Foundries and press shops that make car body parts check them against the drawing daily, and the measuring room is too slow for that. They need a self-contained optical measuring cell beside the line: a six-axis arm carrying a fringe-projection head, and a rotary table for the part. A specialist metrology firm sells it through dealers, whose engineers roll it into place, start it the same day and repair it on site. Heavy parts arrive by hoist from above. A light-tight hood with an interlocked door is a separate product that goes over the cell.

The air is dusty and slightly oily, at 15 to 35 °C. Stop buttons must be within reach on two sides. This is a premium product; accuracy and uptime come before price. The maker is a machining and assembly shop. It can't mill anything longer than 700 mm, and tooling must pay for itself on a few hundred parts a year.

| Need | Target or limit |
|---|---|
| Volume | 200 a year |
| Payload at the tool flange | 7 kg |
| Tool flange | ISO 9409-1-31.5-4-M5 |
| Reach, base axis to wrist centre | at least 800 mm |
| Slowest arm axis | at least 270°/s |
| Return to a taught view | within ±0.05 mm |
| Head to part | 400 to 600 mm |
| Part | up to 500 mm across |
| Table load | 1,000 N, centre up to 250 mm off the axis |
| Quarter turn, so loaded | at most 1.5 s |
| Fixture threads | M6 on a 50 mm grid |
| Table face above floor | 800 to 1,050 mm |
| Floor space with controls, without arm and fixture | at most 1,800 × 900 mm |
| Mass without hood and part | at most 400 kg |
| Supply | single-phase 230 V, 1,675 W |

## Design

**Where the arm stands**

The head works about half a metre from a part that is 500 mm across. To see the far side directly it would have to stand some 740 mm beyond the table's axis. The table brings that side round instead, so the arm serves only the near side and the top.

I could hang the arm over the table, but its portal would stand in the way of the hoist. So it stands beside the table, with its base axis J1 831 mm from the table's. Two separate stands would be lighter to move, but every move would lose the calibration between them. One welded frame carries both.

The arm's foot sits 180 mm below the deck. On the deck, the shoulder would be 330 mm up and the base would fill measuring space. Sunk, the shoulder is at 150 mm and the hood can be 180 mm lower. The links are 440 mm from J2 to J3, then 420 mm along and 35 mm up to the wrist. With 50 mm of shoulder offset, the reach is 50 + 440 + 421 = 911 mm.

**Seven drives**

The taught view decides the gearing. One arcminute of backlash at J1 moves a flange 991 mm away by 0.29 mm, so ordinary planetary gears are out. The arm gets strain wave reducers. The table gets a cycloidal unit, whose two preloaded bearings take 740 N m of tilt against 250 from the load.

Each joint is rated at no more than its motor delivers at 75 % efficiency, and no more than its reducer bears:

| Axis | Motor, total ratio | Continuous / peak, N m | Need |
|---|---|---|---|
| J1 | 500 W, 80 | 76 / 216 | no weight, only acceleration |
| J2 | 600 W, 112 | 159 / 333 | 142, stretched out with 7 kg (estimate) |
| J3 | 400 W, 80 | 76 / 137 | 58, likewise |
| J4, J5 | 130 W, 56 and 55 | 16.6 / 44 and 39 | 16, with 7 kg 220 mm from J5 and the wrist's own weight |
| J6 | 130 W, 30 | 9.4 / 16 | 9.3, with 7 kg 135 mm off its axis |
| Table | 400 W, 100 | 95 / 275 | acceleration |

J1's bearing takes 580 N m of tilt, against 344 at the peak of J2. All output screws hold the peak torque by friction; the table's are closest, at 337 N m against 275.

A motor in line with the J2 reducer would end more than 180 mm from the arm's middle plane. Laid across the turret and joined by a toothed belt, it stays under covers that end at 99 mm. J1, J3, J4 and J5 are belted in the same way. J6 and the table have room for a motor straight behind the reducer.

**Wires through turning joints**

J2, J3 and J5 are forks: the reducer sits in one cheek, and a hollow trunnion with a ball bearing in the other. The reducers there have solid shafts, so the harness takes the trunnion. J1 and J4 have hollow reducers with bores of 36 and 19 mm.

The best robot cable bears about 360° of twist per metre. J2 turns from −100° to +145° and has a 480 mm run, so at most 302°/m: the wires may simply twist. J1's 170° would need 470 mm of straight run and J4's 190° would need 530 mm, and neither joint has it. There the harness winds on a hub and bends instead: 665 mm in a flat spiral under J1, and 555 mm in a helix inside the forearm. J3 and J5 have short coils on acetal hubs.

**Making it at 200 a year**

The links are hollow, curved and full of bores. Milling them from solid wastes most of the block, and die-casting tools won't pay at this volume. They are sand cast in A356 with most walls about 5 mm and 1.5° of draft, with 2.5 mm left on for milling. The upper arm is milled one side per set-up, so J2 and J3 come out parallel. The side covers are moulded in PC-ABS. Those of the upper arm and forearm fit either side, so two tools make four covers. Odd shapes such as the elbow cover and scanner shell are printed in PA12.

The turret's neck holds up the whole arm, so its fillet needs a margin of at least 1.5 against fatigue. With a wall of 11 mm on a floor of 12 it would see an estimated 45 MPa at the peak of J2, against an endurance of about 55: a margin of only 1.2. Plain bending of the neck makes 4.5 MPa of that. The rest comes from the wall flexing where it meets the floor, and falls with the square of the thickness. So the wall is 13 mm and the floor 15. That leaves 4.5 × 11/13 + 40.5 × (11/13)² = 33 MPa, or about 35 because the same fillet notches a thicker wall more, and a margin of 1.6. That is too close to 1.5 for an estimate: a finite element calculation and the casting's fatigue values must confirm it. Only a channel 32 mm wide, for the harness, keeps the thinner section. It lies on the cable side, where this bending about J2's axis hardly pulls.

The frame is 50.8 mm square steel tube with a 6.35 mm wall, which takes M6 threads directly. At 1.55 m it is too long for the mill. So I machine two 18 mm steel seats, one for the arm and one for the table, and level them on shims on the raw frame. Deck and panels are laser-cut sheet.

**Keeping the hose off the optics**

Two cameras stand 256 mm apart on a milled aluminium bench, each turned in by 12.5°. Their axes cross 492 mm below the projector's lens. Supply and data come through a 32 mm hose outside the arm, because the J4 bore has no room for them. If the hose ended in the scanner's shell, each move would tug at the calibration. It ends in an aluminium box on the adapter instead. The adapter seats on the projector housing alone and leaves 0.5 mm to the bench. The hose's other end is clamped to the frame in the cabinet, where the spare length hangs. In between it slides through the deck's outlet and two acetal liners.

Servos, reducers, belts, bearings, cameras, projector, controller and computer are bought.

**Building and mending**

The frame is welded and coated, then its seats are levelled. The arm is built as a unit. At J2, J3 and J5 the link slides into a fork, the reducer goes in through one cheek and the trunnion through the other, then come motor, belt and harness. The arm is lowered onto two dowels and held by four M10 screws, and the deck closes round it in two halves. The J1 motor and belt come out downward through the seat's window. A 4 mm gauge pin resets J1, J2, J3, J5 and the table after a repair; J4 and J6 are set with a level.

**Against the brief**

- Payload: not shown with the load's centre 220 mm from J5 and 135 mm off the J6 axis, where J4 and J5 need 16 of 16.6 N m and J6 9.3 of 9.4. The wrist must be weighed and the efficiency measured, or the load kept closer. The head with its mount takes about 4.7 kg.
- Tool flange: met, with four M5 on a 31.5 mm circle, a 40 mm spigot and a 5 mm dowel hole.
- Reach: met, 911 mm.
- Speed: met. The slowest is J2 at 310°/s; its motor allows 6,000 / 112 rpm, or 321°/s.
- Return to a taught view: not shown. Stretched out, the aluminium arm grows 0.02 mm per kelvin, so 2.5 K use up the 0.05 mm. It needs a temperature correction, and then a test.
- Head to part: met, 492 mm.
- Part size: there is room, with 464 mm between part and base ring, or 214 mm with the part's centre 250 mm off the axis. Whether every surface can be seen is to be tested.
- Table load: met for the drive. The slotted fixture on top is to be tested before it carries 1,000 N.
- Quarter turn: met. The load has about 9.6 kg m², so 95 N m gives 10 rad/s² and the turn takes 1.2 s at 90°/s.
- Fixture threads: met, round a centring bore in the middle. The four threads next to it fit between the hub's screws; without them the first ones straight out from the centre would be 100 mm away. The hub closes these four 13 mm down, so their screws must be no longer than that in the disc.
- Table face: met, 925 mm.
- Floor space: met, 1,604 × 816 mm over buttons and screws. The fixture sweeps a radius of 424 mm and overhangs the cabinet.
- Mass: about 350 kg by estimate; to be weighed.
- Supply: met, 1,200 + 400 + 75 W. The motors add up to 2,290 W, so they can't all run at full power together.
- Stops: met, one on the left and one at the back, 760 and 740 mm above the floor.
- Rolling in and same-day start: it stands on four levelling castors; the start-up is to be timed.
- Price, and whether the tooling pays at 200 a year: not costed; quotes must settle both before release.

Some weak spots stay open. At J4's +190° the harness bends to about 7 mm radius where 9 is usual; the measuring cycle stays far from there, but J4's range must shrink or its hub grow. The coils of J3 and J5 also flex tighter than usual over their whole travel, and need larger hubs or wires proven at that radius. Hose drawn out by jogging must be fed back by hand until a spring return is added. Part of J2's range would drive the head into the deck, and only the controller prevents it; J2 needs a hard stop or a safety-rated limit as well. Cabinet temperature at 35 °C is still to be tested, after a heat balance, and so is dirt in the scanner, whose fans have no filter; the intake needs one.

design.py (build123d, millimetres) builds the pieces and their assembly, and ends with product, the parts list, where each made piece names the folder of its shop programs. Its other words: bodies: what moves as one, the first standing still; joins: how the copies of a body hold; joints: a tree, each at 0 in the pose drawn; couples: gears, screws, belts and cables; order: each copy with the way it comes from, and how far; show: about six seconds of the product at work; carries: the load of its use; yearly: how many are made in a year; spec: the ratings, loads, sizes and flows of such a product; drives: what moves each axis; tools: tool points with their payload; harnesses: wires and cables with their ends, holds and runs, cut to length; tolerances: datums, sizes and fits that matter, by piece. Part 1 of 6:

FILE: design.py
"""Optical measuring cell: a six-axis arm with a fringe scanner and a rotary table on one cabinet."""

import math
from bisect import bisect
from collections import defaultdict, namedtuple
from contextlib import contextmanager
from functools import cache
from itertools import accumulate

from build123d import *


# ---------------------------------------------------------------- axes
DECK_Z = 900  # deck above the floor
FOOT_Z = -180  # the arm's foot below the deck
SHOULDER = (50, 150)  # J2 ahead of J1 and above the deck
UPPER_ARM = 440  # J2 to J3
ELBOW_RISE = 35  # J3 to the J4 line
FOREARM = 420  # J3 to J5 along the J4 line
SEAM_X = 100  # J3 to the forearm's root
WRIST = 80  # J5 to the tool flange
TABLE_AT = (821, -127)
POSE = {"J1": 24, "J2": 3, "J3": 9.5, "J4": 0, "J5": 15, "J6": 0, "table": -12}
# The arm's ranges, with J3 counted from the upper arm. Within them the controller's collision model keeps links, scanner and hose holders off deck, fixture and each other.
LIMITS = {"J1": (-170, 170), "J2": (-100, 145), "J3": (-70, 213), "J4": (-190, 190), "J5": (-125, 125), "J6": (-360, 360)}

# ---------------------------------------------------------------- threads and sheet
PITCH = {3: 0.5, 4: 0.7, 5: 0.8, 6: 1, 8: 1.25, 10: 1.5, 12: 1.75, 32: 1.5}
CORE = {3: 2.5, 4: 3.3, 5: 4.2, 6: 5, 8: 6.8, 10: 8.5, 12: 10.2, 32: 30.5}
CLEAR = {3: 3.4, 4: 4.5, 5: 5.5, 6: 6.6, 8: 9, 10: 11}
DOWEL_PRESS, DOWEL_LAND, DOWEL_SLIP, DOWEL_HEAD = 0.02, 1, 0.02, {5: 6.5, 6: 8.5}  # a diamond dowel's interference, its lands, their play and its relieved length
THIN, THICK, PLATE, HEAVY = 1.52, 3.04, 4.76, 6.35  # stock gauges

# ---------------------------------------------------------------- drives
# A servo with brake and absolute encoder: flange square, length, pilot, bolt circle and screw, shaft, and its sockets behind the flange, if not in its end.
Servo = namedtuple("Servo", "watts torque amps square length pilot pcd screw shaft shaft_l sockets")
SERVO_600 = Servo(600, 1.9, 3.6, 60, 112, 50, 70, 4, 14, 26, None)
SERVO_500 = Servo(500, 1.6, 3.1, 60, 98, 50, 70, 4, 14, 26, 26)
SERVO_400 = Servo(400, 1.27, 2.5, 60, 92, 50, 70, 4, 14, 26, 64)
SERVO_130 = Servo(130, 0.42, 0.9, 40, 76, 30, 46, 3, 8, 18, 42)
ENCODER_L, PILOT_H, SOCKET_STEP, FLAT = 14, 2.5, 4.5, 1

# A reducer, measured back from its output face: flange (diameter, front, back), its bolt circle (diameter, count, screw),
# body (diameter, front, back), output (diameter, thickness), its bolt circle, the teeth's pitch circle, the input (diameter, end) and a free bore.
# By friction of 0.15 the output screws hold: J1 420, J2 557, J3 222, J4 83, J5 50, J6 48, table 337 N m; those of the J2 flange 540 N m.
# J1 bears a tilting moment of 580 N m, against 344 at the peak of J2. The table's main bearings bear 740 N m, against 250 with its load at the edge.
# As on arms of this kind, the gear maker cases its catalogue sets for the hubs: the flanges of J2, J3 and J5 are or hold circular splines of 110, 85 and 70.
# J2 is 13 of output bearing, a cup set of 44 and 5 of input cover long; J3 is 11, 37 and 4.
Reducer = namedtuple("Reducer", "name ratio flange bolts body output out_bolts teeth shaft bore grams")
REDUCERS = {
    "J1": Reducer("strain wave reducer, hollow unit 32 with raised output, 50 to 1, 76 N m", 50, (147, 14, 25), (132, 12, 5), (115, 4, 57.5), (97, 16), (72, 12, 5), 81, (54, 64.5), 36, 4360),
    "J2": Reducer("strain wave reducer, high-torque cup set 32 in a special case 110 x 62 with crossed roller output, 80 to 1, mean torque to 217 N m", 80, (110, 50.5, 58.5), (100, 12, 5), (90, 4, 62), (72, 13), (45, 10, 8), 81, (14, 76.5), 0, 1950),
    "J3": Reducer("strain wave reducer, high-torque cup set 25 in a special case 88 x 52 with crossed roller output, 80 to 1, 82 N m", 80, (88, 40.5, 45.5), (80, 12, 4), (72, 4, 52), (56, 11), (38, 12, 5), 63, (14, 66.5), 0, 1050),
    "J4": Reducer("strain wave reducer, hollow unit 17, high torque, 50 to 1, 21 N m", 50, (84, 13, 20), (74, 12, 3), (64, 4, 48.5), (54, 12), (40, 12, 3), 43, (31, 55.5), 19, 1000),
    "J5": Reducer("strain wave reducer, flat unit 20 with crossed roller output, 50 to 1, 17 N m", 50, (74, 15, 19), (67, 8, 3), (60, 7, 22), (46, 10), (24, 12, 3), 51, (8, 33), 0, 420),
    "J6": Reducer("strain wave reducer, cup unit 17 with crossed roller output, 30 to 1, 12 N m", 30, (70, 1, 8), (62, 8, 3), (54, 1, 28), (52, 6), (46.5, 6, 3), 43, (8, 0), 0, 390),
    "Table": Reducer("cycloidal reducer with two preloaded main bearings, 100 to 1, 110 N m", 100, (118, 18, 28), (106, 12, 5), (92, 4, 58), (70, 14), (50, 10, 6), 78, (14, 0), 0, 2600),
}
INPUT_BOLTS = {"J1": (45, 6, 4), "J4": (25, 6, 3)}  # on the hollow input shafts
INPUT_SCREWS = {"J1": (35, 6), "J4": (20, 0)}  # their length, and how deep their heads lie in the pulley
PRESSURE_RING = (59, 30)  # steel, under the heads of the J2 output screws
REGISTER = 3  # how deep an output sits in its link
J1_OUT_Z, J4_OUT_X, J6_OUT_X = -50, SEAM_X + REGISTER, 70

# Only the motors' pulleys have flanges, so that a belt slides on from the side. The J2 belt pulls most: 166 N at peak torque.
Pulley = namedtuple("Pulley", "teeth pitch belt length bore flange")
PULLEY_MOTOR = Pulley(56, 3, 9, 12.5, 14, 2)
PULLEY_INPUT = Pulley(56, 3, 9, 12.5, 14, 0)
PULLEY_SMALL = Pulley(50, 3, 9, 12.5, 14, 2)
PULLEY_J1 = Pulley(80, 3, 9, 12.5, 36, 0)
PULLEY_J2 = Pulley(70, 3, 9, 12.5, 14, 0)
PULLEY_J4_MOTOR = Pulley(50, 2, 6, 9, 8, 2)
PULLEY_J4 = Pulley(56, 2, 6, 9, 19, 0)
PULLEY_J5_MOTOR = Pulley(40, 2, 6, 9, 8, 2)
PULLEY_J5 = Pulley(44, 2, 6, 9, 8, 0)
PULLEY_OFF = {"J1": 10, "J2": 12.5, "J3": 12.5, "J4": 9, "J5": 8}  # from the motor's flange
CORD = {3: 0.38, 2: 0.25}  # a belt's pitch line outside the pulley
# A motor plate's screw and slots. The large plate is no taller than its motor, so that at J2 its screws and its way out lie above the deck.
# That of J4 has no ear on the side of the J3 reducer.
LARGE_SLOTS = (4, [(35.5, 9), (-35.5, 9), (-35.5, -9), (35.5, -9)])
MOTOR_PLATES = {"J1": LARGE_SLOTS, "J2": LARGE_SLOTS, "J3": LARGE_SLOTS, "J4": (3, [(-24, 11), (-24, -9), (-9, -24), (11, -24)]), "J5": (3, [(24.5, 9), (-24.5, 9), (-24.5, -9), (24.5, -9)])}
MOTOR_PLATE_D, SMALL_PLATE = 83, (57, 42, 6)
J4_PLATE = [(-14, -14, 14), (14, -22, 6), (14, 15, 6), (-22, 15, 6)]  # the centres and radii of its corners
MOTOR_WINDOW = {60: (63, 63, 9), 40: (42, 42, 6)}
MOTOR1_AT, MOTOR1_Z = (0, 125.2), -129  # in the base
MOTOR2_AT = (-2, 30.3)  # in the turret
MOTOR3_AT = (-14, UPPER_ARM - 173.4)  # in the upper arm
MOTOR4_X, MOTOR4_Y, SPAN4 = 23, -6, 42  # in the elbow
MOTOR4_AT = (MOTOR4_Y, ELBOW_RISE - math.sqrt(SPAN4**2 - MOTOR4_Y**2))
MOTOR5_AT = (FOREARM - 110, 0)  # in the forearm

# A hollow trunnion and the ball bearing on it: journal, bearing outside, pilot, flange, its thickness, bolt circle, screw, bore.
Trunnion = namedtuple("Trunnion", "name journal bearing pilot flange thick pcd screw bore")
BIG_TRUNNION = Trunnion("Main", 50, 65, 66, 86, 4, 76, 4, 43)
SMALL_TRUNNION = Trunnion("Wrist", 30, 42, 43, 60, 3, 52, 3, 25)
BEARING_W, BEARING_FIT, BEARING_FLOAT = 7, 0.02, 0.3  # tight on the journal and sliding in the link, which the reducer alone locates
JOURNAL_BAND = 0.009  # each way, so that no journal is loose in its bearing
TRUNNION_PLAY = 0.2  # in the cheek: the trunnion is centred by its bearing, and then clamped
ZERO_PIN = 4  # a gauge pin slips through two links where their joint is mastered; J4 and J6 are set by a level on the clamp's pad and on the projector housing
J1_SEAL = (120, 150, 12)
NECK_D, NECK_FIT, SEAL_TRACK, SEAL_RELIEF, SEAL_LEAD = 110, 0.05, 15, 2.5, (113, 9)  # the seal's ring has the lead-in of DIN 3760
TUBES = {"J1": (58, 34, 30, 131), "J4": (32, 18, 15.5, 81)}  # collar, outside, bore, length
TUBE_COLLAR, TUBE_CORD, TUBE_GAP = 3, 2, 1.5  # an O-ring in the gap keeps the collar on its shoulder
# A coil hub turns with the inner link and reaches out through the trunnion. The harness leaves it by a window, is tied to its drum and winds on that.
# From the arm's middle plane: the window's sill, the drum's foot, the tie and the drum's end; then the tie's angle, the spacing of its holes and the coil's hand.
# At J1 the lower end of the cable tube is the hub, measured from its collar. That of J4 stands with the elbow and reaches into the forearm, measured from J3.
CoilHub = namedtuple("CoilHub", "sill foot tie end angle spacing hand")
COIL_HUBS = {"J1": CoilHub(108, TUBE_COLLAR, 120.5, TUBES["J1"][3], -30, 11, -1), "J3": CoilHub(68, 77, 85, 95, 15, 11, -1),
             "J4": CoilHub(154, 162, 168, 225, 0, 7.5, 1), "J5": CoilHub(46, 50, 56.5, 63.5, 45, 7.5, 1)}
COIL_DRUM, COIL_WALL, COIL_COLLAR, COIL_GAP, COIL_WINDOW, TIE_HOLE = 24, 1.5, 2, 0.5, 5, 3  # the window is a flat, this far from the axis
DOG_H, DOG_PLAY, NOTCH_R, NOTCH_LAND = 2.5, 0.2, 4.5, 0.3  # two dogs under the collar sit in notches of the link's shoulder, which stop short of the bearing seat
J1_DOG_BORE = 40  # between the dogs of the J1 cable tube
# The J1 coil lies flat in a case under the pulley, which is too low for one turn to climb over another.
CASE_D, CASE_WALL, CASE_ROOM, CASE_ROOF, CASE_FLOOR = 158, 2, 15, 2.5, 3
CASE_Z = J1_OUT_Z + TUBE_COLLAR + TUBE_GAP - COIL_HUBS["J1"].tie - CASE_ROOM / 2  # the top of its floor
CASE_BOLTS, CASE_POST, CASE_POST_H, CASE_PLAY = 117, 7, 21, 0.6  # four posts, in a square, stand in spot faces of the base
CASE_TIE, CASE_MOUTH = (160, 7.5), (40, 66, 8, (-74, 11))  # the tie's angle and the spacing of its holes, and the harness's way in
J4_STEM, J4_CHEEK = (15, 10.5, 16, 110), (46, 2)  # the stem's outside, bore, tip and root; the cheeks at both ends of the drum, and their wall
J4_FIN, J4_PITCH = (1.5, 169, 4), 11  # a helical fin keeps the coil's turns apart: its thickness, its start opposite the tie, and its turns
J4_NOTCH = 8  # the harness's tail lies in this notch of the end cheek while the wound hub goes in
J4_NECK, J4_TONGUE, J4_KEY = 13.6, (5, 20, 1), (3, 5.6)  # in the stay: the neck; a snap tongue's width, length and slits; the key's width and its tip from the axis
STAY_EYE, STAY_PLAY, STAY_LEG = 22, 0.4, (-35, -26.3, -55, -20.5)  # the stay's eye, its play on the stem, and the sides, foot and knee of its leg

# ---------------------------------------------------------------- castings
WALL = 5
DRAFT = 1.5
STOCK = 2.5  # left on cast faces that are machined
LEAD = 0.5  # lead-in of bores and spigots
PRINT = 20  # how far a core stands out of its casting

# A fork joint, measured from the arm's middle plane: the inner link's side, the cheek's inner face, the floor of its pocket,
# its rim and the cover's crown. Then the cover's radius at the joint and at its tail, the rim's width and screw, and both centres.
Fork = namedtuple("Fork", "joint side gap floor rim crown hub tail land screw at tail_at trunnion")
FORK2 = Fork("J2", 56, 58, 66, 80, 99, 63.5, 51, 8, 4, SHOULDER, MOTOR2_AT, BIG_TRUNNION)
FORK3 = Fork("J3", 58, 60, 68, 80, 99, 52.5, 51, 8, 4, (0, UPPER_ARM), MOTOR3_AT, BIG_TRUNNION)
FORK5 = Fork("J5", 36, 38, 45, 54, 67, 45, 44, 7.5, 3, (FOREARM, 0), (250, 0), SMALL_TRUNNION)
TAIL_SCREWS = {"J2": (95, 141, 265), "J3": (95, 180, 265), "J5": (95, 180, 265)}  # their angles round a cover's tail; the turret's all stand above the deck
GASKET_SHEET, GASKET = 1, 0.8  # as cut and as squeezed
COVER_WALL, COVER_SEAT = 2.5, 3.2
TIE_MOUNTS = {"J2": [(22, 91)], "J3": [(-7, 350)], "J5": [(274, 0)]}  # in the cable side's pockets
MOUNT_H = 7
MOTOR_TIE = [(39, 0), (4.8, 22.5)]  # bore and place of its two loops

# The base stands under the deck
BASE_TOP, BASE_W, BASE_R = -24, 172, 70
FOOT_W, FOOT_T, FOOT_BOLTS = 190, 16, 160
FOOT_DOWELS = [(82, -58), (82, 58)]
BOX_W, BOX_Y = 106, 182  # the J1 motor's box
PAD_OUT, PAD_W, PAD_TOP = 98, 112, -84  # the connector and battery openings
HATCH, HATCH_Z, HATCH_BOLTS = (88, 62, 8), -127, (98, 72)
CASE_LUG = (7.5, -154.5, -144.5)  # four lugs carry the J1 coil case: radius, underside and top

DRUM_D, DRUM_LOW, DRUM_EAVES, DRUM_TOP, DRUM_EDGE, ROOF_D = 172, -22, 54, 67, 18, 88
DRUM_SCOOP = ((46, 69), (90, 22))  # room for the upper arm at its forward limit
ROOF_HOLE = 82  # for the driver
DRUM_FLOOR, NECK_WELL, NECK_ROOT = 15, 84, 2.3  # the floor, the neck's bore and its fillet, which sees 35 MPa at the peak of J2
CABLE_DIP = (32, 88, -10)  # a channel for the harness over the neck's rim: its width, the bore there and its floor
ROOF_RIDGE, CABLE_WINDOW = (73, 72, 14), ((-2, 25.5), 67)  # the ridge keeps the roof shut over both cheeks' windows
RING_LUG = (104, 18, -8, 2)  # two lugs carry the base ring: reach, half width, underside and top
J1_PIN_R = 92  # the rear lug lies over the motor's box at J1 = -90
ARM_HUB_D = 116
ARM_BACK, ARM_BACK_HOLES = 66, [(15, 103), (15, 193)]  # threads for the user's cable clips
ARM_FORK = [(13, -101, 25), (62, -235), (80, -235), (80, 75), (-95, 75), (-95, -171)]  # room for the elbow, from J3
ELBOW_HUB_D, ELBOW_SPLIT = 87, -45
ELBOW_FACE, ELBOW_HATCH = (95, 118, 36, (0, 12)), (72, 92, 12, (0, 9))
ELBOW_SCREWS = [(41.5, 28), (-41.5, 28), (0, 62), (0, -42)]
ELBOW_BRIDGE = (-37, 24, 33)  # a bar to tie the harness to
ELBOW_EARTH, FOREARM_EARTH = (-21, 28.5), (358, -24)  # earth screws
FOREARM_FORK = [(356, 28), (356, -28), (324, -70), (490, -70), (490, 70), (324, 70)]  # room for the wrist
FOREARM_HOLE = 48  # for the driver
FOREARM_TIE = (216, 0)  # the J4 coil is tied through this hole to the rim of the cable window
WEB = 8  # the wall that a reducer's output is bolted to
WRIST_D, NOSE_D, NOSE_X = 88, 70, 62

# Rows of a link: place along it, its two edges seen from the side, half width, fullness (2 is an ellipse).
UPPER_ARM_ROWS = [(-10, -50, 50, 52, 3.5), (45, -60, 48, 53, 3.5), (100, -64, 37, 53, 3.2), (155, -65, 35, 55, 3.2), (190, -66, 36, 70, 3.5), (225, -68, 39, 100, 4.6),
                  (265, -68, 41, 128, 6), (350, -62, 48, 134, 6), (440, -55, 55, 134, 6)]
UPPER_ARM_ROOM = [(-5, -44, 44, 42, 3.5), (45, -55, 43, 48, 3.5), (100, -59, 32, 48, 3.2), (155, -60, 30, 50, 3.2), (190, -61, 31, 59, 4), (225, -63, 34, 61, 6),
                  (265, -63, 36, 61, 8), (350, -57, 43, 61, 8)]
ELBOW_ROWS = [(-65, -27, 40, 30, 3), (-62, -36, 51, 39, 3.2), (-55, -44, 63, 46, 3.5), (-45, -49, 73, 49, 3.5), (-20, -53, 85, 51, 3.5), (10, -53, 88, 51, 3.5), (45, -43, 88, 51, 3),
              (75, -24, 88, 52, 2.3), (92, -18, 88, 53, 2), (104, -18, 88, 53, 2)]
ELBOW_ROOM = [(-34, -45, 73, 44, 3.5), (-20, -48, 80, 46, 3.5), (10, -48, 83, 46, 3.5), (45, -37, 83, 46, 3), (73, -18, 83, 47, 2.35)]
FOREARM_ROWS = [(95, -53, 53, 53, 2), (115, -53, 53, 53, 2), (160, -53, 53, 53, 2.5), (200, -52, 52, 60, 3.3), (245, -51, 51, 78, 4.8), (330, -50, 50, 86, 5.6), (420, -47, 47, 88, 6)]
FOREARM_ROOM = [(J4_OUT_X + WEB + STOCK, -48, 48, 48, 2), (160, -48, 48, 48, 2.5), (185, -47, 47, 47, 3.2), (212, -47, 47, 39, 5), (245, -46, 46, 38, 8), (330, -45, 45, 38, 8), (375, -43, 43, 38, 8)]

# Tool flange to ISO 9409-1-31.5-4-M5
TOOL_PCD, TOOL_SPIGOT, TOOL_BORE, TOOL_DOWEL, TOOL_COLLAR = 31.5, 40, 20, 5, (53, 3)

# ---------------------------------------------------------------- hose
HOSE_D = 32
GUIDE_D, GUIDE_MOUTH = 35, 2  # the hose slides through the deck's outlet and both holders
LINER_D, LINER_COLLAR = 38, (41, 5)
CLAMP_L, CLAMP_W, CLAMP_AXIS, CLAMP_TOP, CLAMP_SEAT, CLAMP_BOLTS = 28, 58, 21, 43, 31.6, 45
CLAMP_PAD = (117, 55)  # on the forearm
PLATE_CLAMP = (39, 146)  # on the hose plate
PLATE_LOW, PLATE_HUB, PLATE_HUB_R, PLATE_FRONT, PLATE_KNEE = 9, (47, 157), 43, 53, 80
WING_X, WING_L, WING_TOP, WING_ANGLE = -44, 72, 62, 35
PLATE_SCREWS = [(-30, 17), (30, 17), (32, 184), (45, 103)]
CLAMP_SCREWS = [(PLATE_CLAMP[0], PLATE_CLAMP[1] + side * CLAMP_BOLTS / 2) for side in (-1, 1)]
OUTLET_AT, OUTLET_HEADING, OUTLET_R, OUTLET_H, OUTLET_SCREW = (153, 270), 212, 70, 46, -32
OUTLET_SPIGOT, OUTLET_DROP, OUTLET_LOW = 47, -2.5, -30  # its diameter, and where the hose leaves it downward
ANCHOR_X, ANCHOR, ANCHOR_BOLTS, ANCHOR_SEAT = 420, (71, 30, 58), 52, 42  # DIN 3015-1, group 5
SPARE_LOW = 160  # the bottom of the spare loop in the cabinet
HOSE_BOX = (46, 18, 85, 3)  # on the scanner's adapter: width, underside, top and corner radius
HOSE_BOX_SCREWS, HOSE_BOX_WINDOW = (60, 120), (29, 26, 6, (3.5, 64))  # their angles on the adapter's bolt circle, and the leads' way into the scanner

# ---------------------------------------------------------------- boards and sockets
BOARD_T = 1.6
BATTERY_BOARD, BATTERY_BOARD_HOLES = (72, 52), (63, 43)
CELL_Y, CELL_HOLDER_PEGS = 12, 16.95  # a holder for a 2/3 A cell
SCANNER_BOARD, SCANNER_BOARD_HOLES, SCANNER_BOARD_AT = (56, 64), (46, 38), (95, 68)
ARM_SOCKET, ARM_SOCKETS = (31.8, 36.5, 29.4), [(-26.5, 0), (26.5, 0)]  # barrel, flange and screw square of MIL-DTL-26482 shell 20 (motors) and MIL-DTL-38999 shell 19 (encoders)

# ---------------------------------------------------------------- scanner, from the tool flange: x out, the optics look along -z
SCAN_BACK, SCAN_FRONT, SCAN_END_BACK, SCAN_L, SCAN_WAIST, SCAN_R = 48, 131, 67, 340, 92, 8
BENCH_LOW, BENCH_FLOOR, BENCH_TOP = 16, 24, 48
SHELL_TOP = 133
CAMERA_AT, TOE_IN = (99, 128, 25), 12.5  # both cameras meet the projector's axis 492 from its lens
BARREL_D, BARREL_L, BARREL_NECK, BARREL_BORE, BARREL_FLOOR, BARREL_BOLTS, CAMERA_BOLTS = 66, 90, (58, 17), 50, 10, (50, 4, 3), 24
PROJECTOR_X, PROJECTOR_LOW, PROJECTOR_TOP, PROJECTOR_BOLTS, PROJECTOR_HOUSING_BOLTS = 94, -48, 71, 47, (44, 70)
GRILLE_AT, GRILLE_D, FAN_BOLTS = (99, 84), 48, 40
ADAPTER_NECK, ADAPTER_FLANGE, ADAPTER_PCD = 50, (76, 8), 63
ADAPTER_L = SCAN_BACK - 0.5  # it seats on the projector housing alone, and leaves the bench free
ADAPTER_SCREWS = [polar(ADAPTER_PCD / 2, a) for a in (15, 165, 240, 300)]
ADAPTER_DOWELS = [polar(ADAPTER_PCD / 2, a) for a in (200, 340)]
BENCH_DOWELS = [(PROJECTOR_X, -38), (PROJECTOR_X, 38)]
BENCH_SCREWS = [(-150, 23), (150, 23)]  # they close the threads for a calibration bar
TRIPOD, TRIPOD_Z, TRIPOD_BOLTS = (52, 54, 30), 22, [(-14, 34), (14, 34)]
TRIPOD_RECESS = (16, 7, 27, 18)  # in both sides: its wall, its back and front, and its roof
SCANNER_SOCKET_AT, SOCKET_THREAD = (20, 63), (32, 11)  # in the hose box's near side
SHELL_SEAMS, SHELL_GROOVE = (125.5, 112), (0.8, 0.5)  # along the front, and over the grilles
BARREL_GROOVE = (20, 1.5, 0.6)  # place, width, depth
SINK = (44, 56, 36, 5)  # width, length, height, base

# ---------------------------------------------------------------- cabinet
TUBE, TUBE_WALL = 50.8, 6.35
HALF = TUBE / 2
X0, X1, X2, X3 = -398, -255, 735, 1098  # the posts: left end, side cabinet, table bay, right end
Y0, Y1, Y2, Y3 = -373, -213, -118, 338  # side cabinet, table bay, front, back
FRAME_LOW, DECK_GAP, SEAT_T, SHIM = 80, 35, 18, 1
DECK_LOW = DECK_Z - THICK
FRAME_TOP = DECK_LOW - DECK_GAP
TOP, MID, LOW = FRAME_TOP - HALF, DECK_Z + FOOT_Z - SEAT_T - SHIM - HALF, FRAME_LOW + HALF  # the rails' levels
# Frame members: length, M6 holes in both sides (along, up) and in the top.
MEMBERS = {
    "Post": (FRAME_TOP - FRAME_LOW, [], [247]),
    "Short post": (TOP - LOW - TUBE, [], [0]),
    "Long rail": (X2 - X1 - TUBE, [(-386, 0), (386, 0)], [-300, -42, 300]),
    "Bay rail": (X3 - X2 - TUBE, [(-140, -10), (140, -10)], [-128, 128]),
    "Table rail": (X3 - X2 - TUBE, [(-140, -10), (140, -10)], [128]),
    "Wing rail": (X1 - X0 - TUBE, [(-22, 0), (22, 0)], []),
    "Side rail": (Y3 - Y0 - TUBE, [(-300, 0), (-200, 0), (280, 0)], [-280, -60, 305]),
    "Wing side rail": (Y2 - Y0 - TUBE, [(-70, 0), (70, 0)], []),
    "Cross rail": (Y3 - Y1 - TUBE, [(-230, 9), (230, 9)], [0]),
    "Bearer": (Y3 - Y2 - TUBE, [], [150]),
}
BAR, BAR_H, LATCH_IN = 25.4, 19.05, 83.6  # two flat bars carry the deck
BAR_Z, LATCH_Z = FRAME_TOP - BAR_H / 2, FRAME_TOP - 12.7
FRONT_BAR_Y, DECK_BAR_Y, FRONT_REST_X = Y2 - HALF + BAR / 2, 205, 690
DECK_STUDS = [(x, y) for y in (FRONT_BAR_Y + 5.5, DECK_BAR_Y) for x in (-200, -85, 30, 240, 450)]  # welded under the deck and screwed down from below
LEDGE = (40, 70, 4)  # two carry each service panel while it is unscrewed
PANEL_TOP = DECK_LOW - 0.5
SKIN_GAP, SKIN_TOP, BAY_GAP = 15, DECK_Z + 3, 22
LEFT, RIGHT, BACK = X0 - HALF - THIN, X3 + HALF + THIN, Y3 + HALF + THIN
FRONT, WING_FRONT, WING_SIDE = Y2 - HALF - THIN, Y0 - HALF - THIN, X1 + HALF + THIN
BAY_LEFT, BAY_RIGHT, BAY_FRONT = 707, 1097, Y1 - HALF - BAY_GAP - THIN
PANEL_X = (X1 + X2) / 2  # the middle of the front panel
GRIP, GRIP_HOLE, GRIP_X, GRIP_Z = (100, 52), (88, 40), 269, 821
VENT_D, VENT_TOP, VENT_STEP, VENT_COLUMNS, VENT_ROWS = 12, 548, (15, 17), 51, 7
RING_D, RING_BORE, RING_NOTCH = 234, DRUM_D + 3, (99, 2 * FORK2.crown + 3, 14)  # the ring closes round drum and covers, and turns with them
RING_BOLTS, RING_SINK, PIN_NOTCH, DECK_BORE = [(-96, 10), (96, 10)], 9.2, 7, 224
DECK_SLOT = (56, 12, 2, (1026, 352))
FAN_X, FAN_Z, BIG_FAN_BOLTS, FILTER_T = 190, 497, 105, 8
FAN_BOX_SCREWS, FAN_BOX_W, FAN_BOX_LOW = [PANEL_X + x for x in (-360, 60, 360)], 820, 415
FILTER_STUDS = [(PANEL_X + x, z) for x in (-300, 0, 300) for z in (429, 620)]
EXHAUST = [(-190 + 11 * k, 757) for k in range(66)]  # slots of 6 x 100 in the back skin
STOP_AT = (920, 740)  # on the back skin
DESK_BUTTONS = {"Reset button": (130, 760), "Start button": (180, 760), "Stop button": (270, 760)}  # on the left skin: outside the hood, and 840 from the fixture's sweep
INLET_AT, PANEL_EARTH_AT = (230, 330), (280, 270)  # on the end panel
# The sockets in the end panel: plug, place, and the unit and port that each leads to
OUTLETS = {"Pendant socket": ("M12 12", (-70, 400), "Controller", "pendant"), "Guard socket": ("M12 8", (-20, 400), "Controller", "guard"), "Network socket": ("RJ45", (30, 400), "Image computer", "works"),
           "Monitor socket": ("HDMI", (80, 400), "Image computer", "monitor"), "USB socket": ("USB-A", (130, 400), "Image computer", "usb")}
BUTTON_HOLE = 22.4
HOOD_SCREWS_X, HOOD_SCREW_Y, HOOD_SCREW_Z, BAY_SCREWS_Z, TRIM_IN = (200, 780), 330, 802, (772, 818), 9  # small screws in the edges of skins and bay, where the hood goes on
INLET_BODY, EARTH_FLANGE, EARTH_LUG, EARTH_WASHER, PANEL_WASHER, CLINCH_HOLE = (58, 32), 1.5, 0.8, 0.6, 0.7, 6.4
ARM_SEAT, TABLE_SEAT = (250, 295, 10, (0, 42.5)), (176, 212, 10, (0, 3))
SEAT_WINDOWS = [(96, 223, 20, (0, 61.5)), (162, 162, 62)]  # for the J1 motor and the coil case; the belt's loop passes over the unscrewed case and connector plate
SEAT_COVER, SEAT_COVER_BOLTS = (166, 270, 15, (0, 46)), (114, 234, (0, 37))
BEARERS_X, TABLE_BEARER_Y = (-110, 110), -35
ARM_SEAT_Y, TABLE_SEAT_X = (-60, 165), (-40, 72)  # the seats' screws
SEAT_HOLES = {"Bearer": [y - (Y2 + Y3) / 2 for y in ARM_SEAT_Y], "Table rail": [x + TABLE_AT[0] - (X2 + X3) / 2 for x in TABLE_SEAT_X]}
# Bought units on the floor pan: place and size
UNITS = {"Controller": ((330, 100), (370, 300, 200)), "Image computer": ((-50, 120), (200, 360, 300)), "Power supply": ((625, 40), (64, 200, 110)), "Terminal block": ((625, 230), (70, 45, 45))}
# Their sockets, all on top: plug and place
PORTS = {
    "Controller": {"motors": ("M23 41", -140, -70), "encoders": ("M23 41", -140, -120), "network": ("RJ45", -140, 60), "sync": ("pluggable 3.81 3", -60, 120),
                   "stop": ("pluggable 3.81 4", 90, 120), "mains": ("C13", 150, 70), "table motor": ("Micro-Fit 2x3", 150, -60), "table encoder": ("JST GH 7", 150, -90),
                   "buttons": ("pluggable 3.81 8", -80, -135), "pendant": ("pluggable 3.81 12", 90, -20), "guard": ("pluggable 3.81 8", 90, 20)},
    "Image computer": {"network": ("RJ45", 70, 40), "camera 1": ("SMA", 70, 130), "camera 2": ("SMA", 70, 155), "projector": ("RJ45", 30, 142), "mains": ("C13", 70, 90),
                       "works": ("RJ45", 70, -80), "monitor": ("HDMI", 70, -45), "usb": ("USB-A", 70, -10)},
    "Power supply": {"mains": ("C13", 0, 70), "fans": ("pluggable 5.08 4", 0, -70), "scanner": ("pluggable 5.08 2", 0, -20)},
}
MOUTHS = {"M23 41": (28.4, 28.4, 12.2), "RJ45": (12, 6.6, 13.2), "C13": (25.5, 17.5, 17.2), "Micro-Fit 2x3": (10.3, 7.3, 6.2), "JST PA 6": (14.4, 5.8, 5),
          "JST GH 3": (5.4, 4.6, 3.2), "JST GH 5": (7.9, 4.6, 3.2), "JST GH 7": (10.4, 4.6, 3.2), "SMA": (9.4, 9.4, 6), "HDMI": (15, 5.6, 9.2), "USB-A": (12.6, 5.2, 12.2),
          "M12 8": (12, 12, 9), "M12 12": (12, 12, 9), "pluggable 3.81 8": (32, 12, 8), "pluggable 3.81 12": (47.5, 12, 8),
          "pluggable 3.81 3": (13, 12, 8), "pluggable 3.81 4": (17, 12, 8), "pluggable 5.08 2": (11, 16, 9), "pluggable 5.08 4": (21.5, 16, 9)}

# ---------------------------------------------------------------- rotary table and fixture
HUB_D, HUB_SHANK, HUB_RISE, HUB_FLANGE, HUB_WELL, HUB_FLOOR = 115, 80, 21, 10, 64, 12
DISC_D, DISC_T, DISC_RECESS, DISC_SEAT, DISC_BORE, GRID = 296, 15, 2, 8.8, 30, 50
TABLE_PIN = (75, 0)  # the zero pin passes disc and deck into the seat
TABLE_Z = FRAME_TOP + SHIM + SEAT_T
DISC_Z = TABLE_Z + HUB_RISE + HUB_FLANGE - DISC_RECESS
PROFILE, SLOT_W, SLOT_LIP, SLOT_DEPTH = 40, 8.2, 4.3, 12.2  # profile 40 x 40, slot 8
FIXTURE_RAIL_L, FIXTURE_RAIL_X, FIXTURE_RAIL_Y, CROSS_X = 440, 100, (-255, 178), 100
CROSS_L = FIXTURE_RAIL_Y[1] - FIXTURE_RAIL_Y[0] - PROFILE
FIXTURE_POSTS = {75: (53, -255), 128: (188, -255), 157: (167, 178), 28: (-55, 178)}  # height and place
REST_H, CAP_PEG, KEY_HOLE = 6, 7, 7
RESTS = {75: "Rest pad", 128: "Rest pin", 157: "Diamond pin", 28: "Rest pad"}  # on each post
DIAMOND_W = 3.5  # across the line to the round pin


# ================================================================ ways of modelling
UP = (Align.CENTER, Align.CENTER, Align.MIN)
DOWN = (Align.CENTER, Align.CENTER, Align.MAX)
CUT = Mode.SUBTRACT
NEAR = Plane.XZ  # a link's cable side; its sketch coordinates are the link's x and z
FAR = Plane((0, 0, 0), (1, 0, 0), (0, 1, 0))  # its drive side; x and -z
AHEAD = Plane.YZ
BEHIND = Plane((0, 0, 0), (0, -1, 0), (-1, 0, 0))
BELOW = Plane((0, 0, 0), (1, 0, 0), (0, 0, -1))


def far(point):
    return point[0], -point[1]


def polar(radius, angle, at=(0, 0)):
    return at[0] + radius * math.cos(math.radians(angle)), at[1] + radius * math.sin(math.radians(angle))


def circle_of(diameter, count, start=0, at=(0, 0)):
    return [polar(diameter / 2, start + 360 * k / count, at) for k in range(count)]


def corners(x, y, at=(0, 0)):
    return [(at[0] + i * x / 2, at[1] + j * y / 2) for i, j in ((-1, -1), (1, -1), (1, 1), (-1, 1))]


def heading(a, b):
    return math.degrees(math.atan2(b[1] - a[1], b[0] - a[0]))


def outline(points):
    """The sketch through corners (x, y) or (x, y, radius), counter-clockwise."""
    face = Face(Wire.make_polygon([p[:2] for p in points]))
    for x, y, radius in (p for p in points if len(p) == 3):
        face = face.fillet_2d(radius, [face.vertices().sort_by_distance((x, y, 0))[0]])
    return face


def rectangle(x0, x1, y0, y1):
    return outline([(x0, y0), (x1, y0), (x1, y1), (x0, y1)])


def panel(width, height, radius, at=(0, 0)):
    return outline([(*p, radius) for p in corners(width, height, at)])


def disc(diameter, at=(0, 0)):
    return Face(Wire.make_circle(diameter / 2, Plane((*at, 0))))


def prism(sketch, low, high, plane=Plane.XY):
    return Solid.extrude(plane.offset(low) * sketch, plane.z_dir * (high - low))


def rod(diameter, low, high, at=(0, 0), plane=Plane.XY):
    return plane * Solid.make_cylinder(diameter / 2, high - low, Plane((*at, low)))


def block(x0, x1, y0, y1, z0, z1):
    return Solid.make_box(x1 - x0, y1 - y0, z1 - z0, Plane((x0, y0, z0)))


def drafted(sketch, half, plane=NEAR):
    """A sketch on the parting, drawn to both sides with draft."""
    with BuildPart() as lump:
        extrude(plane * sketch, half, both=True, taper=DRAFT)
    return lump.part


def turned(profile, plane=Plane.XY):
    """A profile of (diameter, z) or (diameter, z, radius) corners, revolved."""
    return plane * Solid.revolve(Plane.XZ * outline([(p[0] / 2, *p[1:]) for p in profile]), 360, Axis.Z)


def section(x, low, high, half, power):
    """A link's outline across its length. Both halves lean in from the parting by the draft."""
    middle, reach, edges = (low + high) / 2, (high - low) / 2, []
    lean = min(math.tan(math.radians(DRAFT)) * half, 0.6 * reach) * (power > 2.01)
    turns = [k * math.pi / 400 for k in range(401)]
    rise = [abs(math.sin(t)) ** (2 / power) if 0 < k < 400 else 0 for k, t in enumerate(turns)]
    for side in (half, -half):
        fine = [Vector(x, middle + (reach - lean * r) * math.copysign(abs(math.cos(t)) ** (2 / power), math.cos(t)), side * r) for t, r in zip(turns, rise)]
        run = [0, *accumulate((b - a).length for a, b in zip(fine, fine[1:]))]
        spots = [(bisect(run, s := run[-1] * k / 12) - 1, s) for k in range(1, 12)]
        points = [fine[0], *(fine[i] + (fine[i + 1] - fine[i]) * ((s - run[i]) / (run[i + 1] - run[i])) for i, s in spots), fine[-1]]
        ways = [Vector(0, -lean, way * side).normalized() * (run[-1] / 12) for way in (1, -1)]
        edges.append(Edge.make_spline(points, ways, parameters=list(range(13)), scale=False))
    return Wire(edges)


def flowing(rows, plane, barrel=False):
    """A smooth solid through a link's rows. With barrel, it ends in a half round about its last row."""
    if barrel:
        x, low, high, half, power = rows[-1]
        rows = rows + [(x + high * math.sqrt(1 - f * f), low * f, high * f, half * (1 - 0.4 * (1 - f) ** 4), power) for f in (0.99, 0.97, 0.93, 0.87, 0.8, 0.7, 0.6, 0.5, 0.4, 0.3, 0.2, 0.12)]
    steps = [math.hypot(b[0] - a[0], max(abs(v - u) for u, v in zip(a[1:4], b[1:4]))) for a, b in zip(rows, rows[1:])]
    rates = [[(v - u) / h for u, v in zip(a, b)] for a, b, h in zip(rows, rows[1:], steps)]
    slopes = [rates[0], *([2 * p * q / (p + q) if p * q > 0 else 0 for p, q in zip(a, b)] for a, b in zip(rates, rates[1:])), rates[-1]]
    even, count = [], min(max(round(sum(steps) / 15), 20), 40)
    for i in range(count):
        s, k = i * sum(steps) / (count - 1), 0
        while k < len(steps) - 1 and s > steps[k]:
            s, k = s - steps[k], k + 1
        t, h = s / steps[k], steps[k]
        even.append([(1 + 2 * t) * (1 - t) ** 2 * a + t * (1 - t) ** 2 * h * p + t * t * (3 - 2 * t) * b + t * t * (t - 1) * h * q for a, b, p, q in zip(rows[k], rows[k + 1], slopes[k], slopes[k + 1])])
    return Solid.make_loft([plane * section(*row) for row in even])


def union(first, *others):
    with BuildPart() as lump:
        add([first, *others])
    return lump.part


def between(half):
    """All that lies within half of the arm's middle plane."""
    return block(-600, 600, -half, half, -600, 600)


# Machined features. They lie on a face's plane, and top and bottom are heights above it.
Bore = namedtuple("Bore", "name d top bottom at cored fit", defaults=((0, 0), False, False))  # a fit has a lead-in
Pocket = namedtuple("Pocket", "name circles top bottom cored", defaults=(False,))  # round its circles (x, y, r), counter-clockwise
Drilled = namedtuple("Drilled", "name points d top bottom")
Sunk = namedtuple("Sunk", "name points d top bottom")  # flat-bottomed
Countersunk = namedtuple("Countersunk", "name points d top bottom mouth")
Reamed = namedtuple("Reamed", "name points d top bottom")
Tapped = namedtuple("Tapped", "name points m top depth")
Backface = namedtuple("Backface", "name d z through")  # a seat for screw heads behind a bore
Spigot = namedtuple("Spigot", "name d top bottom clear root")
REAM_STOCK, BACKFACE_W = 0.2, 4


def rounded_box(width, height, radius, at=(0, 0)):
    return [(*p, radius) for p in corners(width - 2 * radius, height - 2 * radius, at)]


def belt_line(circles):
    """Where a line round the circles meets and leaves each of them, as angles."""
    leave = [heading(a, b) - math.degrees(math.acos((a[2] - b[2]) / math.dist(a[:2], b[:2]))) for a, b in zip(circles, circles[1:] + circles[:1])]
    return [(meet, meet + (out - meet) % 360) for meet, out in zip(leave[-1:] + leave[:-1], leave)]


def hull(circles):
    arcs = [[polar(c[2], t, c) for t in (a, (a + b) / 2, b)] for c, (a, b) in zip(circles, belt_line(circles))]
    return Face(Wire([e for a, b in zip(arcs, arcs[1:] + arcs[:1]) for e in (Edge.make_three_point_arc(*a), Edge.make_line(a[2], b[0]))]))


def tap_drill_depth(hole):
    return hole.depth + 1.5 * PITCH[hole.m] + 0.25


def drill_point(d):
    return d / 2 / math.tan(math.radians(59))


def removed(f):
    """The solids that a feature takes away."""
    drilled = lambda d, z: [(0, z - drill_point(d)), (d, z)]
    match f:
        case Bore():
            mouth = [(f.d, f.top - LEAD), (f.d + 2 * LEAD, f.top)] if f.fit else [(f.d, f.top)]
            return [Pos(f.at) * turned([(0, f.bottom), (f.d, f.bottom), *mouth, (0, f.top)])]
        case Pocket():
            return [prism(hull(f.circles), f.bottom, f.top)]
        case Backface():
            return [rod(f.d, f.z - BACKFACE_W, f.z)]
        case Spigot():
            return [turned([(f.d, f.bottom, f.root), (f.clear, f.bottom), (f.clear, f.top), (f.d - 4 * LEAD, f.top), (f.d, f.top - 2 * LEAD)])]
        case Drilled():
            hole = turned([*drilled(f.d, f.bottom), (f.d, f.top), (0, f.top)])
        case Countersunk():
            hole = turned([*drilled(f.d, f.bottom), (f.d, f.top - (f.mouth - f.d) / 2), (f.mouth, f.top), (0, f.top)])
        case Sunk():
            hole = rod(f.d, f.bottom, f.top)
        case Reamed():
            hole = turned([*drilled(f.d - REAM_STOCK, f.bottom - 0.6), (f.d - REAM_STOCK, f.bottom), (f.d, f.bottom), (f.d, f.top), (0, f.top)])
        case Tapped():
            hole = turned([*drilled(CORE[f.m], f.top - tap_drill_depth(f)), (CORE[f.m], f.top - f.depth), (f.m, f.top - f.depth), (f.m, f.top), (0, f.top)])
    return [Pos(p) * hole for p in f.points]


def machine(faces):
    """Cuts the features of each face, one after the other, from the part being built."""
    for plane, features in faces.values():
        for feature in features:
            add([plane * solid for solid in removed(feature)], mode=CUT)


def bolts(pattern, at=(0, 0)):
    """The places of a bolt circle (diameter, count, screw)."""
    return circle_of(pattern[0], pattern[1], 180 / pattern[1], at)


def through(m, thickness):
    """How deep a tap runs to cut a full thread through a wall."""
    return thickness + 2 * PITCH[m] + 0.2


def folded(points, thickness, radius):
    """The section of a bent sheet: one face runs through the points, and the metal lies on its left."""
    ways = [(Vector(b) - Vector(a)).normalized() for a, b in zip(points, points[1:])]
    right, left = [], []
    for p, a, b in zip(points, ways[:1] + ways, ways + ways[-1:]):
        q, turn = Vector(p) + Vector(0, 0, 1).cross(a + b) * (thickness / (1 + a.dot(b))), a.cross(b).Z
        right.append((*p, radius + thickness * (turn > 0)) if abs(turn) > 1e-6 else p)
        left.append((q.X, q.Y, radius + thickness * (turn < 0)) if abs(turn) > 1e-6 else (q.X, q.Y))
    return outline(right + left[::-1])


# ================================================================ the arm's castings
def cheek(fork, inset=0):
    """The two circles of a cheek's outline."""
    return [(*fork.at, fork.hub - inset), (*fork.tail_at, fork.tail - inset)]


def rim_screws(fork, hub=None, tail=None):
    """A cover's five screws, each with the way that points out of the rim."""
    hub, tail = hub or fork.at, tail or fork.tail_at
    along = heading(tail, hub)
    return [(polar(r - fork.land / 2, along + turn, c), along + turn) for c, r, turns in ((hub, fork.hub, (-60, 60)), (tail, fork.tail, TAIL_SCREWS[fork.joint])) for turn in turns]


def drive_side(fork, square, motor_at):
    """The cheek that carries a joint's reducer, motor and belt."""
    unit, at, (screw, slots) = REDUCERS[fork.joint], far(fork.at), MOTOR_PLATES[fork.joint]
    thick, motor = fork.floor - fork.gap, far(motor_at)
    return FAR, [
        Pocket("belt pocket", [(*far(c), c[2]) for c in cheek(fork, fork.land)], fork.rim, fork.floor, True),
        Pocket("motor window", rounded_box(*MOTOR_WINDOW[square], motor), fork.floor, fork.gap - 4, True),
        Bore("reducer seat", unit.body[0], fork.floor, fork.gap - 1, at, True, True),
        Tapped("reducer screws", bolts(unit.bolts, at), unit.bolts[2], fork.floor, through(unit.bolts[2], thick)),
        Tapped("motor plate screws", [(motor[0] + x, motor[1] + y) for x, y in slots], screw, fork.floor, through(screw, thick + 2)),
        Tapped("cover screws", [far(p) for p, _ in rim_screws(fork)], fork.screw, fork.rim, 2 * fork.screw + 1.5),
    ]


def cable_side(fork, windows, *more):
    """The cheek that carries the trunnion and the harness."""
    pin, thick = fork.trunnion, fork.floor - fork.gap
    return NEAR, [
        Pocket("cable pocket", cheek(fork, fork.land), fork.rim, fork.floor, True),
        *[Bore("cable window", d, fork.floor, fork.gap - 6, at, True) for at, d in windows],
        Bore("trunnion seat", pin.pilot, fork.floor, fork.gap - 1, fork.at, True, True),
        Tapped("trunnion screws", bolts((pin.pcd, 4), fork.at), pin.screw, fork.floor, through(pin.screw, thick)),
        Reamed("zero pin", [polar(pin.pcd / 2, 90, fork.at)], ZERO_PIN, fork.floor, fork.gap - 1),
        Tapped("tie mounts", TIE_MOUNTS[fork.joint], 3, fork.floor, through(3, thick)),
        Tapped("cover screws", [p for p, _ in rim_screws(fork)], fork.screw, fork.rim, 2 * fork.screw + 1.5),
        *more,
    ]


def output_y(fork):
    return fork.floor - REDUCERS[fork.joint].flange[1]


def web_y(fork):
    return output_y(fork) - min(WEB, REDUCERS[fork.joint].out_bolts[2] + 3)


def bearing_floor(fork):
    return fork.side - BEARING_W - 0.5 - BEARING_FLOAT - (COIL_COLLAR + COIL_GAP) * (fork.joint in COIL_HUBS)


def shoulder_y(fork):
    """The inner face of the wall behind the bearing."""
    return fork.side - 11 - COIL_COLLAR * (fork.joint in COIL_HUBS)


def dog_line(seat, angle=0, play=0):
    """The round ends of a coil hub's two dogs, or of their notches."""
    return [(*p, NOTCH_R - play) for p in circle_of(seat - 2 * (NOTCH_LAND + NOTCH_R), 2, angle)]


def hub_sides(fork):
    """The inner link of a fork: the seat of the reducer's output on the drive side, the bearing on the other."""
    unit, pin, out, web = REDUCERS[fork.joint], fork.trunnion, output_y(fork), web_y(fork)
    nose = out + unit.body[1] - 1
    recess = [Bore("reducer recess", unit.body[0] + 4, fork.side, nose, cored=True)] if nose < fork.side else []
    drive = [*recess, Bore("output register", unit.output[0], nose, out, fit=True), Drilled("output screws", bolts(unit.out_bolts), CLEAR[unit.out_bolts[2]], out, web - 1)]
    seat = bearing_floor(fork)
    cable = [Bore("bearing shoulder", pin.bearing - 5, fork.side, seat - 5, cored=True), Bore("bearing seat", pin.bearing + BEARING_FIT, fork.side, seat, fit=True),
             Bore("screw seat", max(pin.journal, unit.out_bolts[0] + 2 * unit.out_bolts[2] - 1), STOCK + 1 - web, -web), Reamed("zero pin", [(0, pin.pcd / 2)], ZERO_PIN, fork.side, fork.side - 3.5)]
    if fork.joint in COIL_HUBS:
        cable.append(Pocket("dog notches", dog_line(pin.bearing, COIL_HUBS[fork.joint].angle), seat, seat - DOG_H - 1))
    return drive, cable


def hub_walls(fork, boss):
    """The metal that stays round the reducer's recess and the bearing."""
    return [rod(boss, web_y(fork) - STOCK, 80, plane=FAR), rod(fork.trunnion.bearing + 12, shoulder_y(fork), 80, plane=NEAR)]

def tapered(sketch, low, high):
    with BuildPart() as lump:
        extrude(Plane.XY.offset(low) * sketch, high - low, taper=DRAFT)
    return lump.part


def faced(x0, x1, low, stock):
    """All within a link's milled end faces. As cast, they carry stock and draft."""
    more = 1.6 * stock
    return drafted(rectangle(x0 - more, x1 + more, low - more, 120), 99) if stock else block(x0, x1, -99, 99, low, 120)


def base_skin(stock=0):
    """The base is moulded foot up, and parts at the foot."""
    low, out = FOOT_Z - stock, PAD_OUT + 2 * STOCK
    with BuildPart() as skin:
        add(tapered(panel(FOOT_W, FOOT_W, 14), FOOT_Z, FOOT_Z + FOOT_T))
        add(tapered(panel(BASE_W, BASE_W, BASE_R), FOOT_Z, BASE_TOP + stock))
        add(tapered(panel(BOX_W, BOX_Y, 24, (0, BOX_Y / 2)), FOOT_Z, BASE_TOP + stock))
        add(tapered(panel(out, PAD_W + 4, 6, (-out / 2, 0)), FOOT_Z, PAD_TOP))
        add(tapered(panel(PAD_W + 4, out, 6, (0, -out / 2)), FOOT_Z, PAD_TOP))
        if stock:
            extrude(skin.faces().sort_by(Axis.Z)[0], FOOT_Z - low)
        else:
            add([block(-200, -PAD_OUT, -200, 200, -200, 0), block(-200, 200, -200, -PAD_OUT, -200, 0)], mode=CUT)
    return skin.part


CASE_SCREWS = corners(CASE_BOLTS, CASE_BOLTS)


def base_core():
    seat = J1_OUT_Z - REDUCERS["J1"].flange[2]
    with BuildPart() as core:
        add(tapered(panel(BASE_W - 2 * WALL + 1, BASE_W - 2 * WALL + 1, BASE_R - WALL), FOOT_Z - PRINT, seat - 9))
        for start, top, less in ((30, seat - 9, 0.4), (81, BASE_TOP - WALL, 0)):
            add(tapered(panel(BOX_W - 2 * WALL + 1 - less, BOX_Y - WALL + 1 - start - less, 19, (0, (BOX_Y - WALL + start) / 2)), FOOT_Z - PRINT, top))
        add(turned([(0, seat + STOCK), (155, seat + STOCK, 3), (154, BASE_TOP - 16, 3), (0, BASE_TOP - 16)]))
        add(rod(14, BASE_TOP - 10, BASE_TOP, (0, J1_PIN_R - 2)), mode=CUT)
        add(block(-BOX_W / 2, BOX_W / 2, MOTOR1_AT[1] - 45.5, BOX_Y, MOTOR1_Z - STOCK, MOTOR1_Z + 7), mode=CUT)  # the motor's ledge
        add([prism(hull([(*p, CASE_LUG[0]), (*polar(2 * WALL, heading((0, 0), p), p), 2 * CASE_LUG[0])]), *CASE_LUG[1:]) for p in CASE_SCREWS], mode=CUT)
    return core.part


def base_faces():
    unit = REDUCERS["J1"]
    seat, motor, case = J1_OUT_Z - unit.flange[2], far(MOTOR1_AT), CASE_Z + CASE_POST_H
    hatch = [Pocket("opening", rounded_box(*HATCH, (0, HATCH_Z)), PAD_OUT, 68), Tapped("plate screws", corners(*HATCH_BOLTS, (0, HATCH_Z)), 4, PAD_OUT, 9)]
    return {
        "foot": (BELOW, [Drilled("foot bolts", corners(FOOT_BOLTS, FOOT_BOLTS), CLEAR[10], -FOOT_Z, -FOOT_Z - FOOT_T - 1), Reamed("dowels", FOOT_DOWELS, 6, -FOOT_Z, -FOOT_Z - FOOT_T - 1),
                         Bore("motor seat", MOTOR_PLATE_D + 4, STOCK + 1 - MOTOR1_Z, -MOTOR1_Z, motor),
                         Pocket("motor window", rounded_box(*MOTOR_WINDOW[60], motor), -MOTOR1_Z, -MOTOR1_Z - 8, True),
                         Tapped("motor plate screws", [(motor[0] + x, motor[1] + y) for x, y in MOTOR_PLATES["J1"][1]], 4, -MOTOR1_Z, through(4, 7)),
                         Sunk("coil case seats", CASE_SCREWS, CASE_POST + CASE_PLAY, -CASE_LUG[1], -case), Tapped("coil case screws", CASE_SCREWS, 3, -case, through(3, CASE_LUG[2] - case))]),
        "top": (Plane.XY, [Bore("flange room", unit.flange[0] + 1.5, BASE_TOP, seat, cored=True), Bore("seal seat", J1_SEAL[1], BASE_TOP, BASE_TOP - J1_SEAL[2] - 0.5, fit=True),
                           Bore("reducer seat", unit.body[0], seat, seat - 10, cored=True, fit=True), Tapped("reducer screws", bolts(unit.bolts), 5, seat, through(5, 9)),
                           Reamed("zero pin", [(0, J1_PIN_R)], ZERO_PIN, BASE_TOP, BASE_TOP - 6)]),
        "connector side": (BEHIND, hatch),
        "battery side": (NEAR, hatch),
    }


def make_base():
    with BuildPart() as base:
        add(base_skin())
        add(base_core(), mode=CUT)
        machine(base_faces())
    return base.part


def drum_scoop(inset, half):
    (x0, z0), (x1, z1) = ((x - inset * 1.37, z) for x, z in DRUM_SCOOP)
    return prism(outline([(x0, z0), (x1, z1), (120, z1), (120, z0)]), -half, half, NEAR)


def turret_drum(stock=0):
    drum = turned([(0, DRUM_LOW - 9), (DRUM_D, DRUM_LOW - 9), (DRUM_D, DRUM_EAVES, DRUM_EDGE), (ROOF_D, DRUM_TOP), (0, DRUM_TOP)])
    return union(drum & faced(-99, 99, DRUM_LOW, stock), rod(NECK_D + NECK_FIT + 2 * STOCK, -99, 0) & faced(-99, 99, J1_OUT_Z - REGISTER, stock))


def turret_skin(stock=0):
    lean = (FORK2.rim - FORK2.gap) * math.tan(math.radians(DRAFT))
    with BuildPart() as skin:
        extrude(NEAR.offset(FORK2.gap) * hull(cheek(FORK2, -lean)), FORK2.rim + stock - FORK2.gap, taper=DRAFT)
        mirror(about=Plane.XZ)
        add(turret_drum(stock) & between(FORK2.rim + stock))
        add(prism(panel(*ROOF_RIDGE, MOTOR2_AT), -FORK2.floor, FORK2.floor, NEAR))
        add(drum_scoop(0, FORK2.gap), mode=CUT)
        reach, half, low, top = RING_LUG
        lugs = drafted(rectangle(-reach, reach, low - STOCK, top + STOCK), half)
        add(lugs if stock else lugs & block(-120, 120, -99, 99, low, top))
    return skin.part


def turret_core():
    web, floor, inside = J1_OUT_Z + WEB + STOCK, DRUM_LOW + DRUM_FLOOR, DRUM_D - 2 * WALL
    width, dip, low = CABLE_DIP
    with BuildPart() as core:
        add(turned([(0, web), (NECK_WELL, web, 2.5), (NECK_WELL, floor, 10), (inside, floor, 6), (inside, DRUM_EAVES - 3.5, DRUM_EDGE - WALL), (ROOF_D, DRUM_TOP - WALL),
                    (ROOF_HOLE, DRUM_TOP - WALL), (ROOF_HOLE, DRUM_TOP + PRINT), (0, DRUM_TOP + PRINT)]))
        add(between(FORK2.gap - 1), mode=Mode.INTERSECT)
        add(turned([(0, DRUM_LOW), (dip, DRUM_LOW), (dip, low, 10), (inside, low), (inside, 0), (0, 0)]) & block(-width / 2, width / 2, 1 - FORK2.gap, -20, -99, 99))
        add(drum_scoop(WALL, FORK2.rim), mode=CUT)
    return core.part


def turret_faces():
    unit, out = REDUCERS["J1"], -J1_OUT_Z
    return {
        "drive side": drive_side(FORK2, 60, MOTOR2_AT),
        "cable side": cable_side(FORK2, [CABLE_WINDOW]),
        "neck": (BELOW, [Spigot("seal ring seat", NECK_D + NECK_FIT, out + REGISTER, -DRUM_LOW, DRUM_D + 4, NECK_ROOT), Bore("output register", unit.output[0], out + REGISTER, out, fit=True),
                         Bore("tube seat", TUBES["J1"][0], out, out - TUBE_COLLAR - TUBE_GAP, fit=True), Bore("cable way", 52, out - TUBE_COLLAR - TUBE_GAP, out - WEB - STOCK - 1),
                         Pocket("dog notches", dog_line(TUBES["J1"][0], COIL_HUBS["J1"].angle), out - TUBE_COLLAR - TUBE_GAP, out - WEB - 1),
                         Backface("screw seat", 82, out - WEB, 52), Drilled("output screws", bolts(unit.out_bolts), CLEAR[5], out, out - WEB - 1)]),
        "lugs": (BELOW, [Tapped("ring screws", RING_BOLTS + [far(p) for p in RING_BOLTS], 4, -RING_LUG[2], through(4, RING_LUG[3] - RING_LUG[2])),
                         Reamed("zero pin", [(-J1_PIN_R, 0)], ZERO_PIN, -RING_LUG[2], -RING_LUG[3] - 0.5)]),
    }


def make_turret():
    with BuildPart() as turret:
        add(turret_skin())
        add(turret_core(), mode=CUT)
        machine(turret_faces())
    return turret.part


def upper_arm_skin(stock=0):
    lean = 2 * FORK2.side * math.tan(math.radians(DRAFT))
    return union(flowing(UPPER_ARM_ROWS, Plane.ZX, True) & between(FORK3.rim + stock), drafted(disc(ARM_HUB_D + lean), FORK2.side + stock))


def upper_arm_fork():
    return drafted(Pos(0, UPPER_ARM) * outline(ARM_FORK), FORK3.gap)


def upper_arm_core():
    with BuildPart() as core:
        add(flowing(UPPER_ARM_ROOM, Plane.ZX))
        add(rod(ARM_HUB_D - 2 * WALL, -web_y(FORK2), FORK2.side - 6, plane=NEAR))
        add(hub_walls(FORK2, 108), mode=CUT)
        add(prism(Pos(-2.5, UPPER_ARM - 7.6) * outline(ARM_FORK), -70, 70, NEAR), mode=CUT)
    return core.part


def upper_arm_faces():
    (_, drive), (_, cable), (hub_drive, hub_cable) = drive_side(FORK3, 60, MOTOR3_AT), cable_side(FORK3, [(MOTOR3_AT, 74)]), hub_sides(FORK2)
    return {"drive side": (FAR, drive + hub_drive), "cable side": (NEAR, cable + hub_cable), "back": (BEHIND, [Tapped("clip screws", ARM_BACK_HOLES, 4, ARM_BACK, through(4, WALL + 3))])}


def make_upper_arm():
    with BuildPart() as arm:
        add(upper_arm_skin())
        add(upper_arm_fork(), mode=CUT)
        add(upper_arm_core(), mode=CUT)
        machine(upper_arm_faces())
    return arm.part


def elbow_skin(stock=0):
    return union(flowing(ELBOW_ROWS, NEAR) & faced(ELBOW_SPLIT, SEAM_X - 1, -99, stock), drafted(disc(ELBOW_HUB_D + 2), FORK3.side + stock))


def elbow_core():
    with BuildPart() as core:
        add(flowing(ELBOW_ROOM, NEAR))
        add(prism(panel(*ELBOW_HATCH), ELBOW_SPLIT - PRINT, -25, AHEAD))
        add(rod(FORK3.trunnion.bearing, 0, FORK3.side, plane=NEAR))
        add(hub_walls(FORK3, 85), mode=CUT)
        add(block(MOTOR4_X + PLATE - STOCK, MOTOR4_X + PLATE + 8, -60, 60, -60, 10), mode=CUT)  # the J4 motor's bulkhead
        add(prism(hull([(*MOTOR4_AT, 19), (0, ELBOW_RISE, 22)]), MOTOR4_X + PULLEY_OFF["J4"] - 2, 50, AHEAD))  # room for the J4 belt
        add(block(ELBOW_SPLIT - STOCK, ELBOW_BRIDGE[0], -60, 60, *ELBOW_BRIDGE[1:]), mode=CUT)
    return core.part


def elbow_faces():
    unit, (drive, cable), axis = REDUCERS["J4"], hub_sides(FORK3), (0, ELBOW_RISE)
    seat, plate, motor = J4_OUT_X - unit.flange[2], -MOTOR4_X - PLATE, (-MOTOR4_AT[0], MOTOR4_AT[1])
    return {
        "drive side": (FAR, drive),
        "cable side": (NEAR, cable),
        "front": (AHEAD, [Bore("flange room", 93, SEAM_X - 1, seat, axis, True), Bore("reducer seat", unit.body[0], seat, seat - 11, axis, True, True),
                          Tapped("reducer screws", bolts(unit.bolts, axis), 3, seat, through(3, 10))]),
        "rear": (BEHIND, [Pocket("motor seat", [(motor[0] - x, motor[1] + y, r + 1) for x, y, r in J4_PLATE[::-1]], plate + STOCK + 1, plate),
                          Pocket("belt way", [(*motor, 20), (*polar(10, heading(motor, axis), motor), 20)], plate + STOCK, plate - 9),
                          Tapped("motor plate screws", [(motor[0] - x, motor[1] + y) for x, y in MOTOR_PLATES["J4"][1]], 3, plate, through(3, 8)),
                          Tapped("cover screws", ELBOW_SCREWS, 3, -ELBOW_SPLIT, 7), Tapped("earth screw", [ELBOW_EARTH], 4, -ELBOW_SPLIT, through(4, 8))]),
    }


def make_elbow_housing():
    with BuildPart() as elbow:
        add(elbow_skin())
        add(elbow_core(), mode=CUT)
        machine(elbow_faces())
    return elbow.part


def forearm_skin(stock=0):
    pad = drafted(panel(CLAMP_L + 3, 30, 1.5, (CLAMP_PAD[0], CLAMP_PAD[1] + STOCK + 1 - 15)), CLAMP_W / 2 + 0.5)
    with BuildPart() as skin:
        add(flowing(FOREARM_ROWS, NEAR, True) & (faced(SEAM_X, 500, -99, stock) & between(FORK5.rim + stock)))
        add(pad if stock else pad & block(0, 200, -99, 99, 0, CLAMP_PAD[1]))
    return skin.part
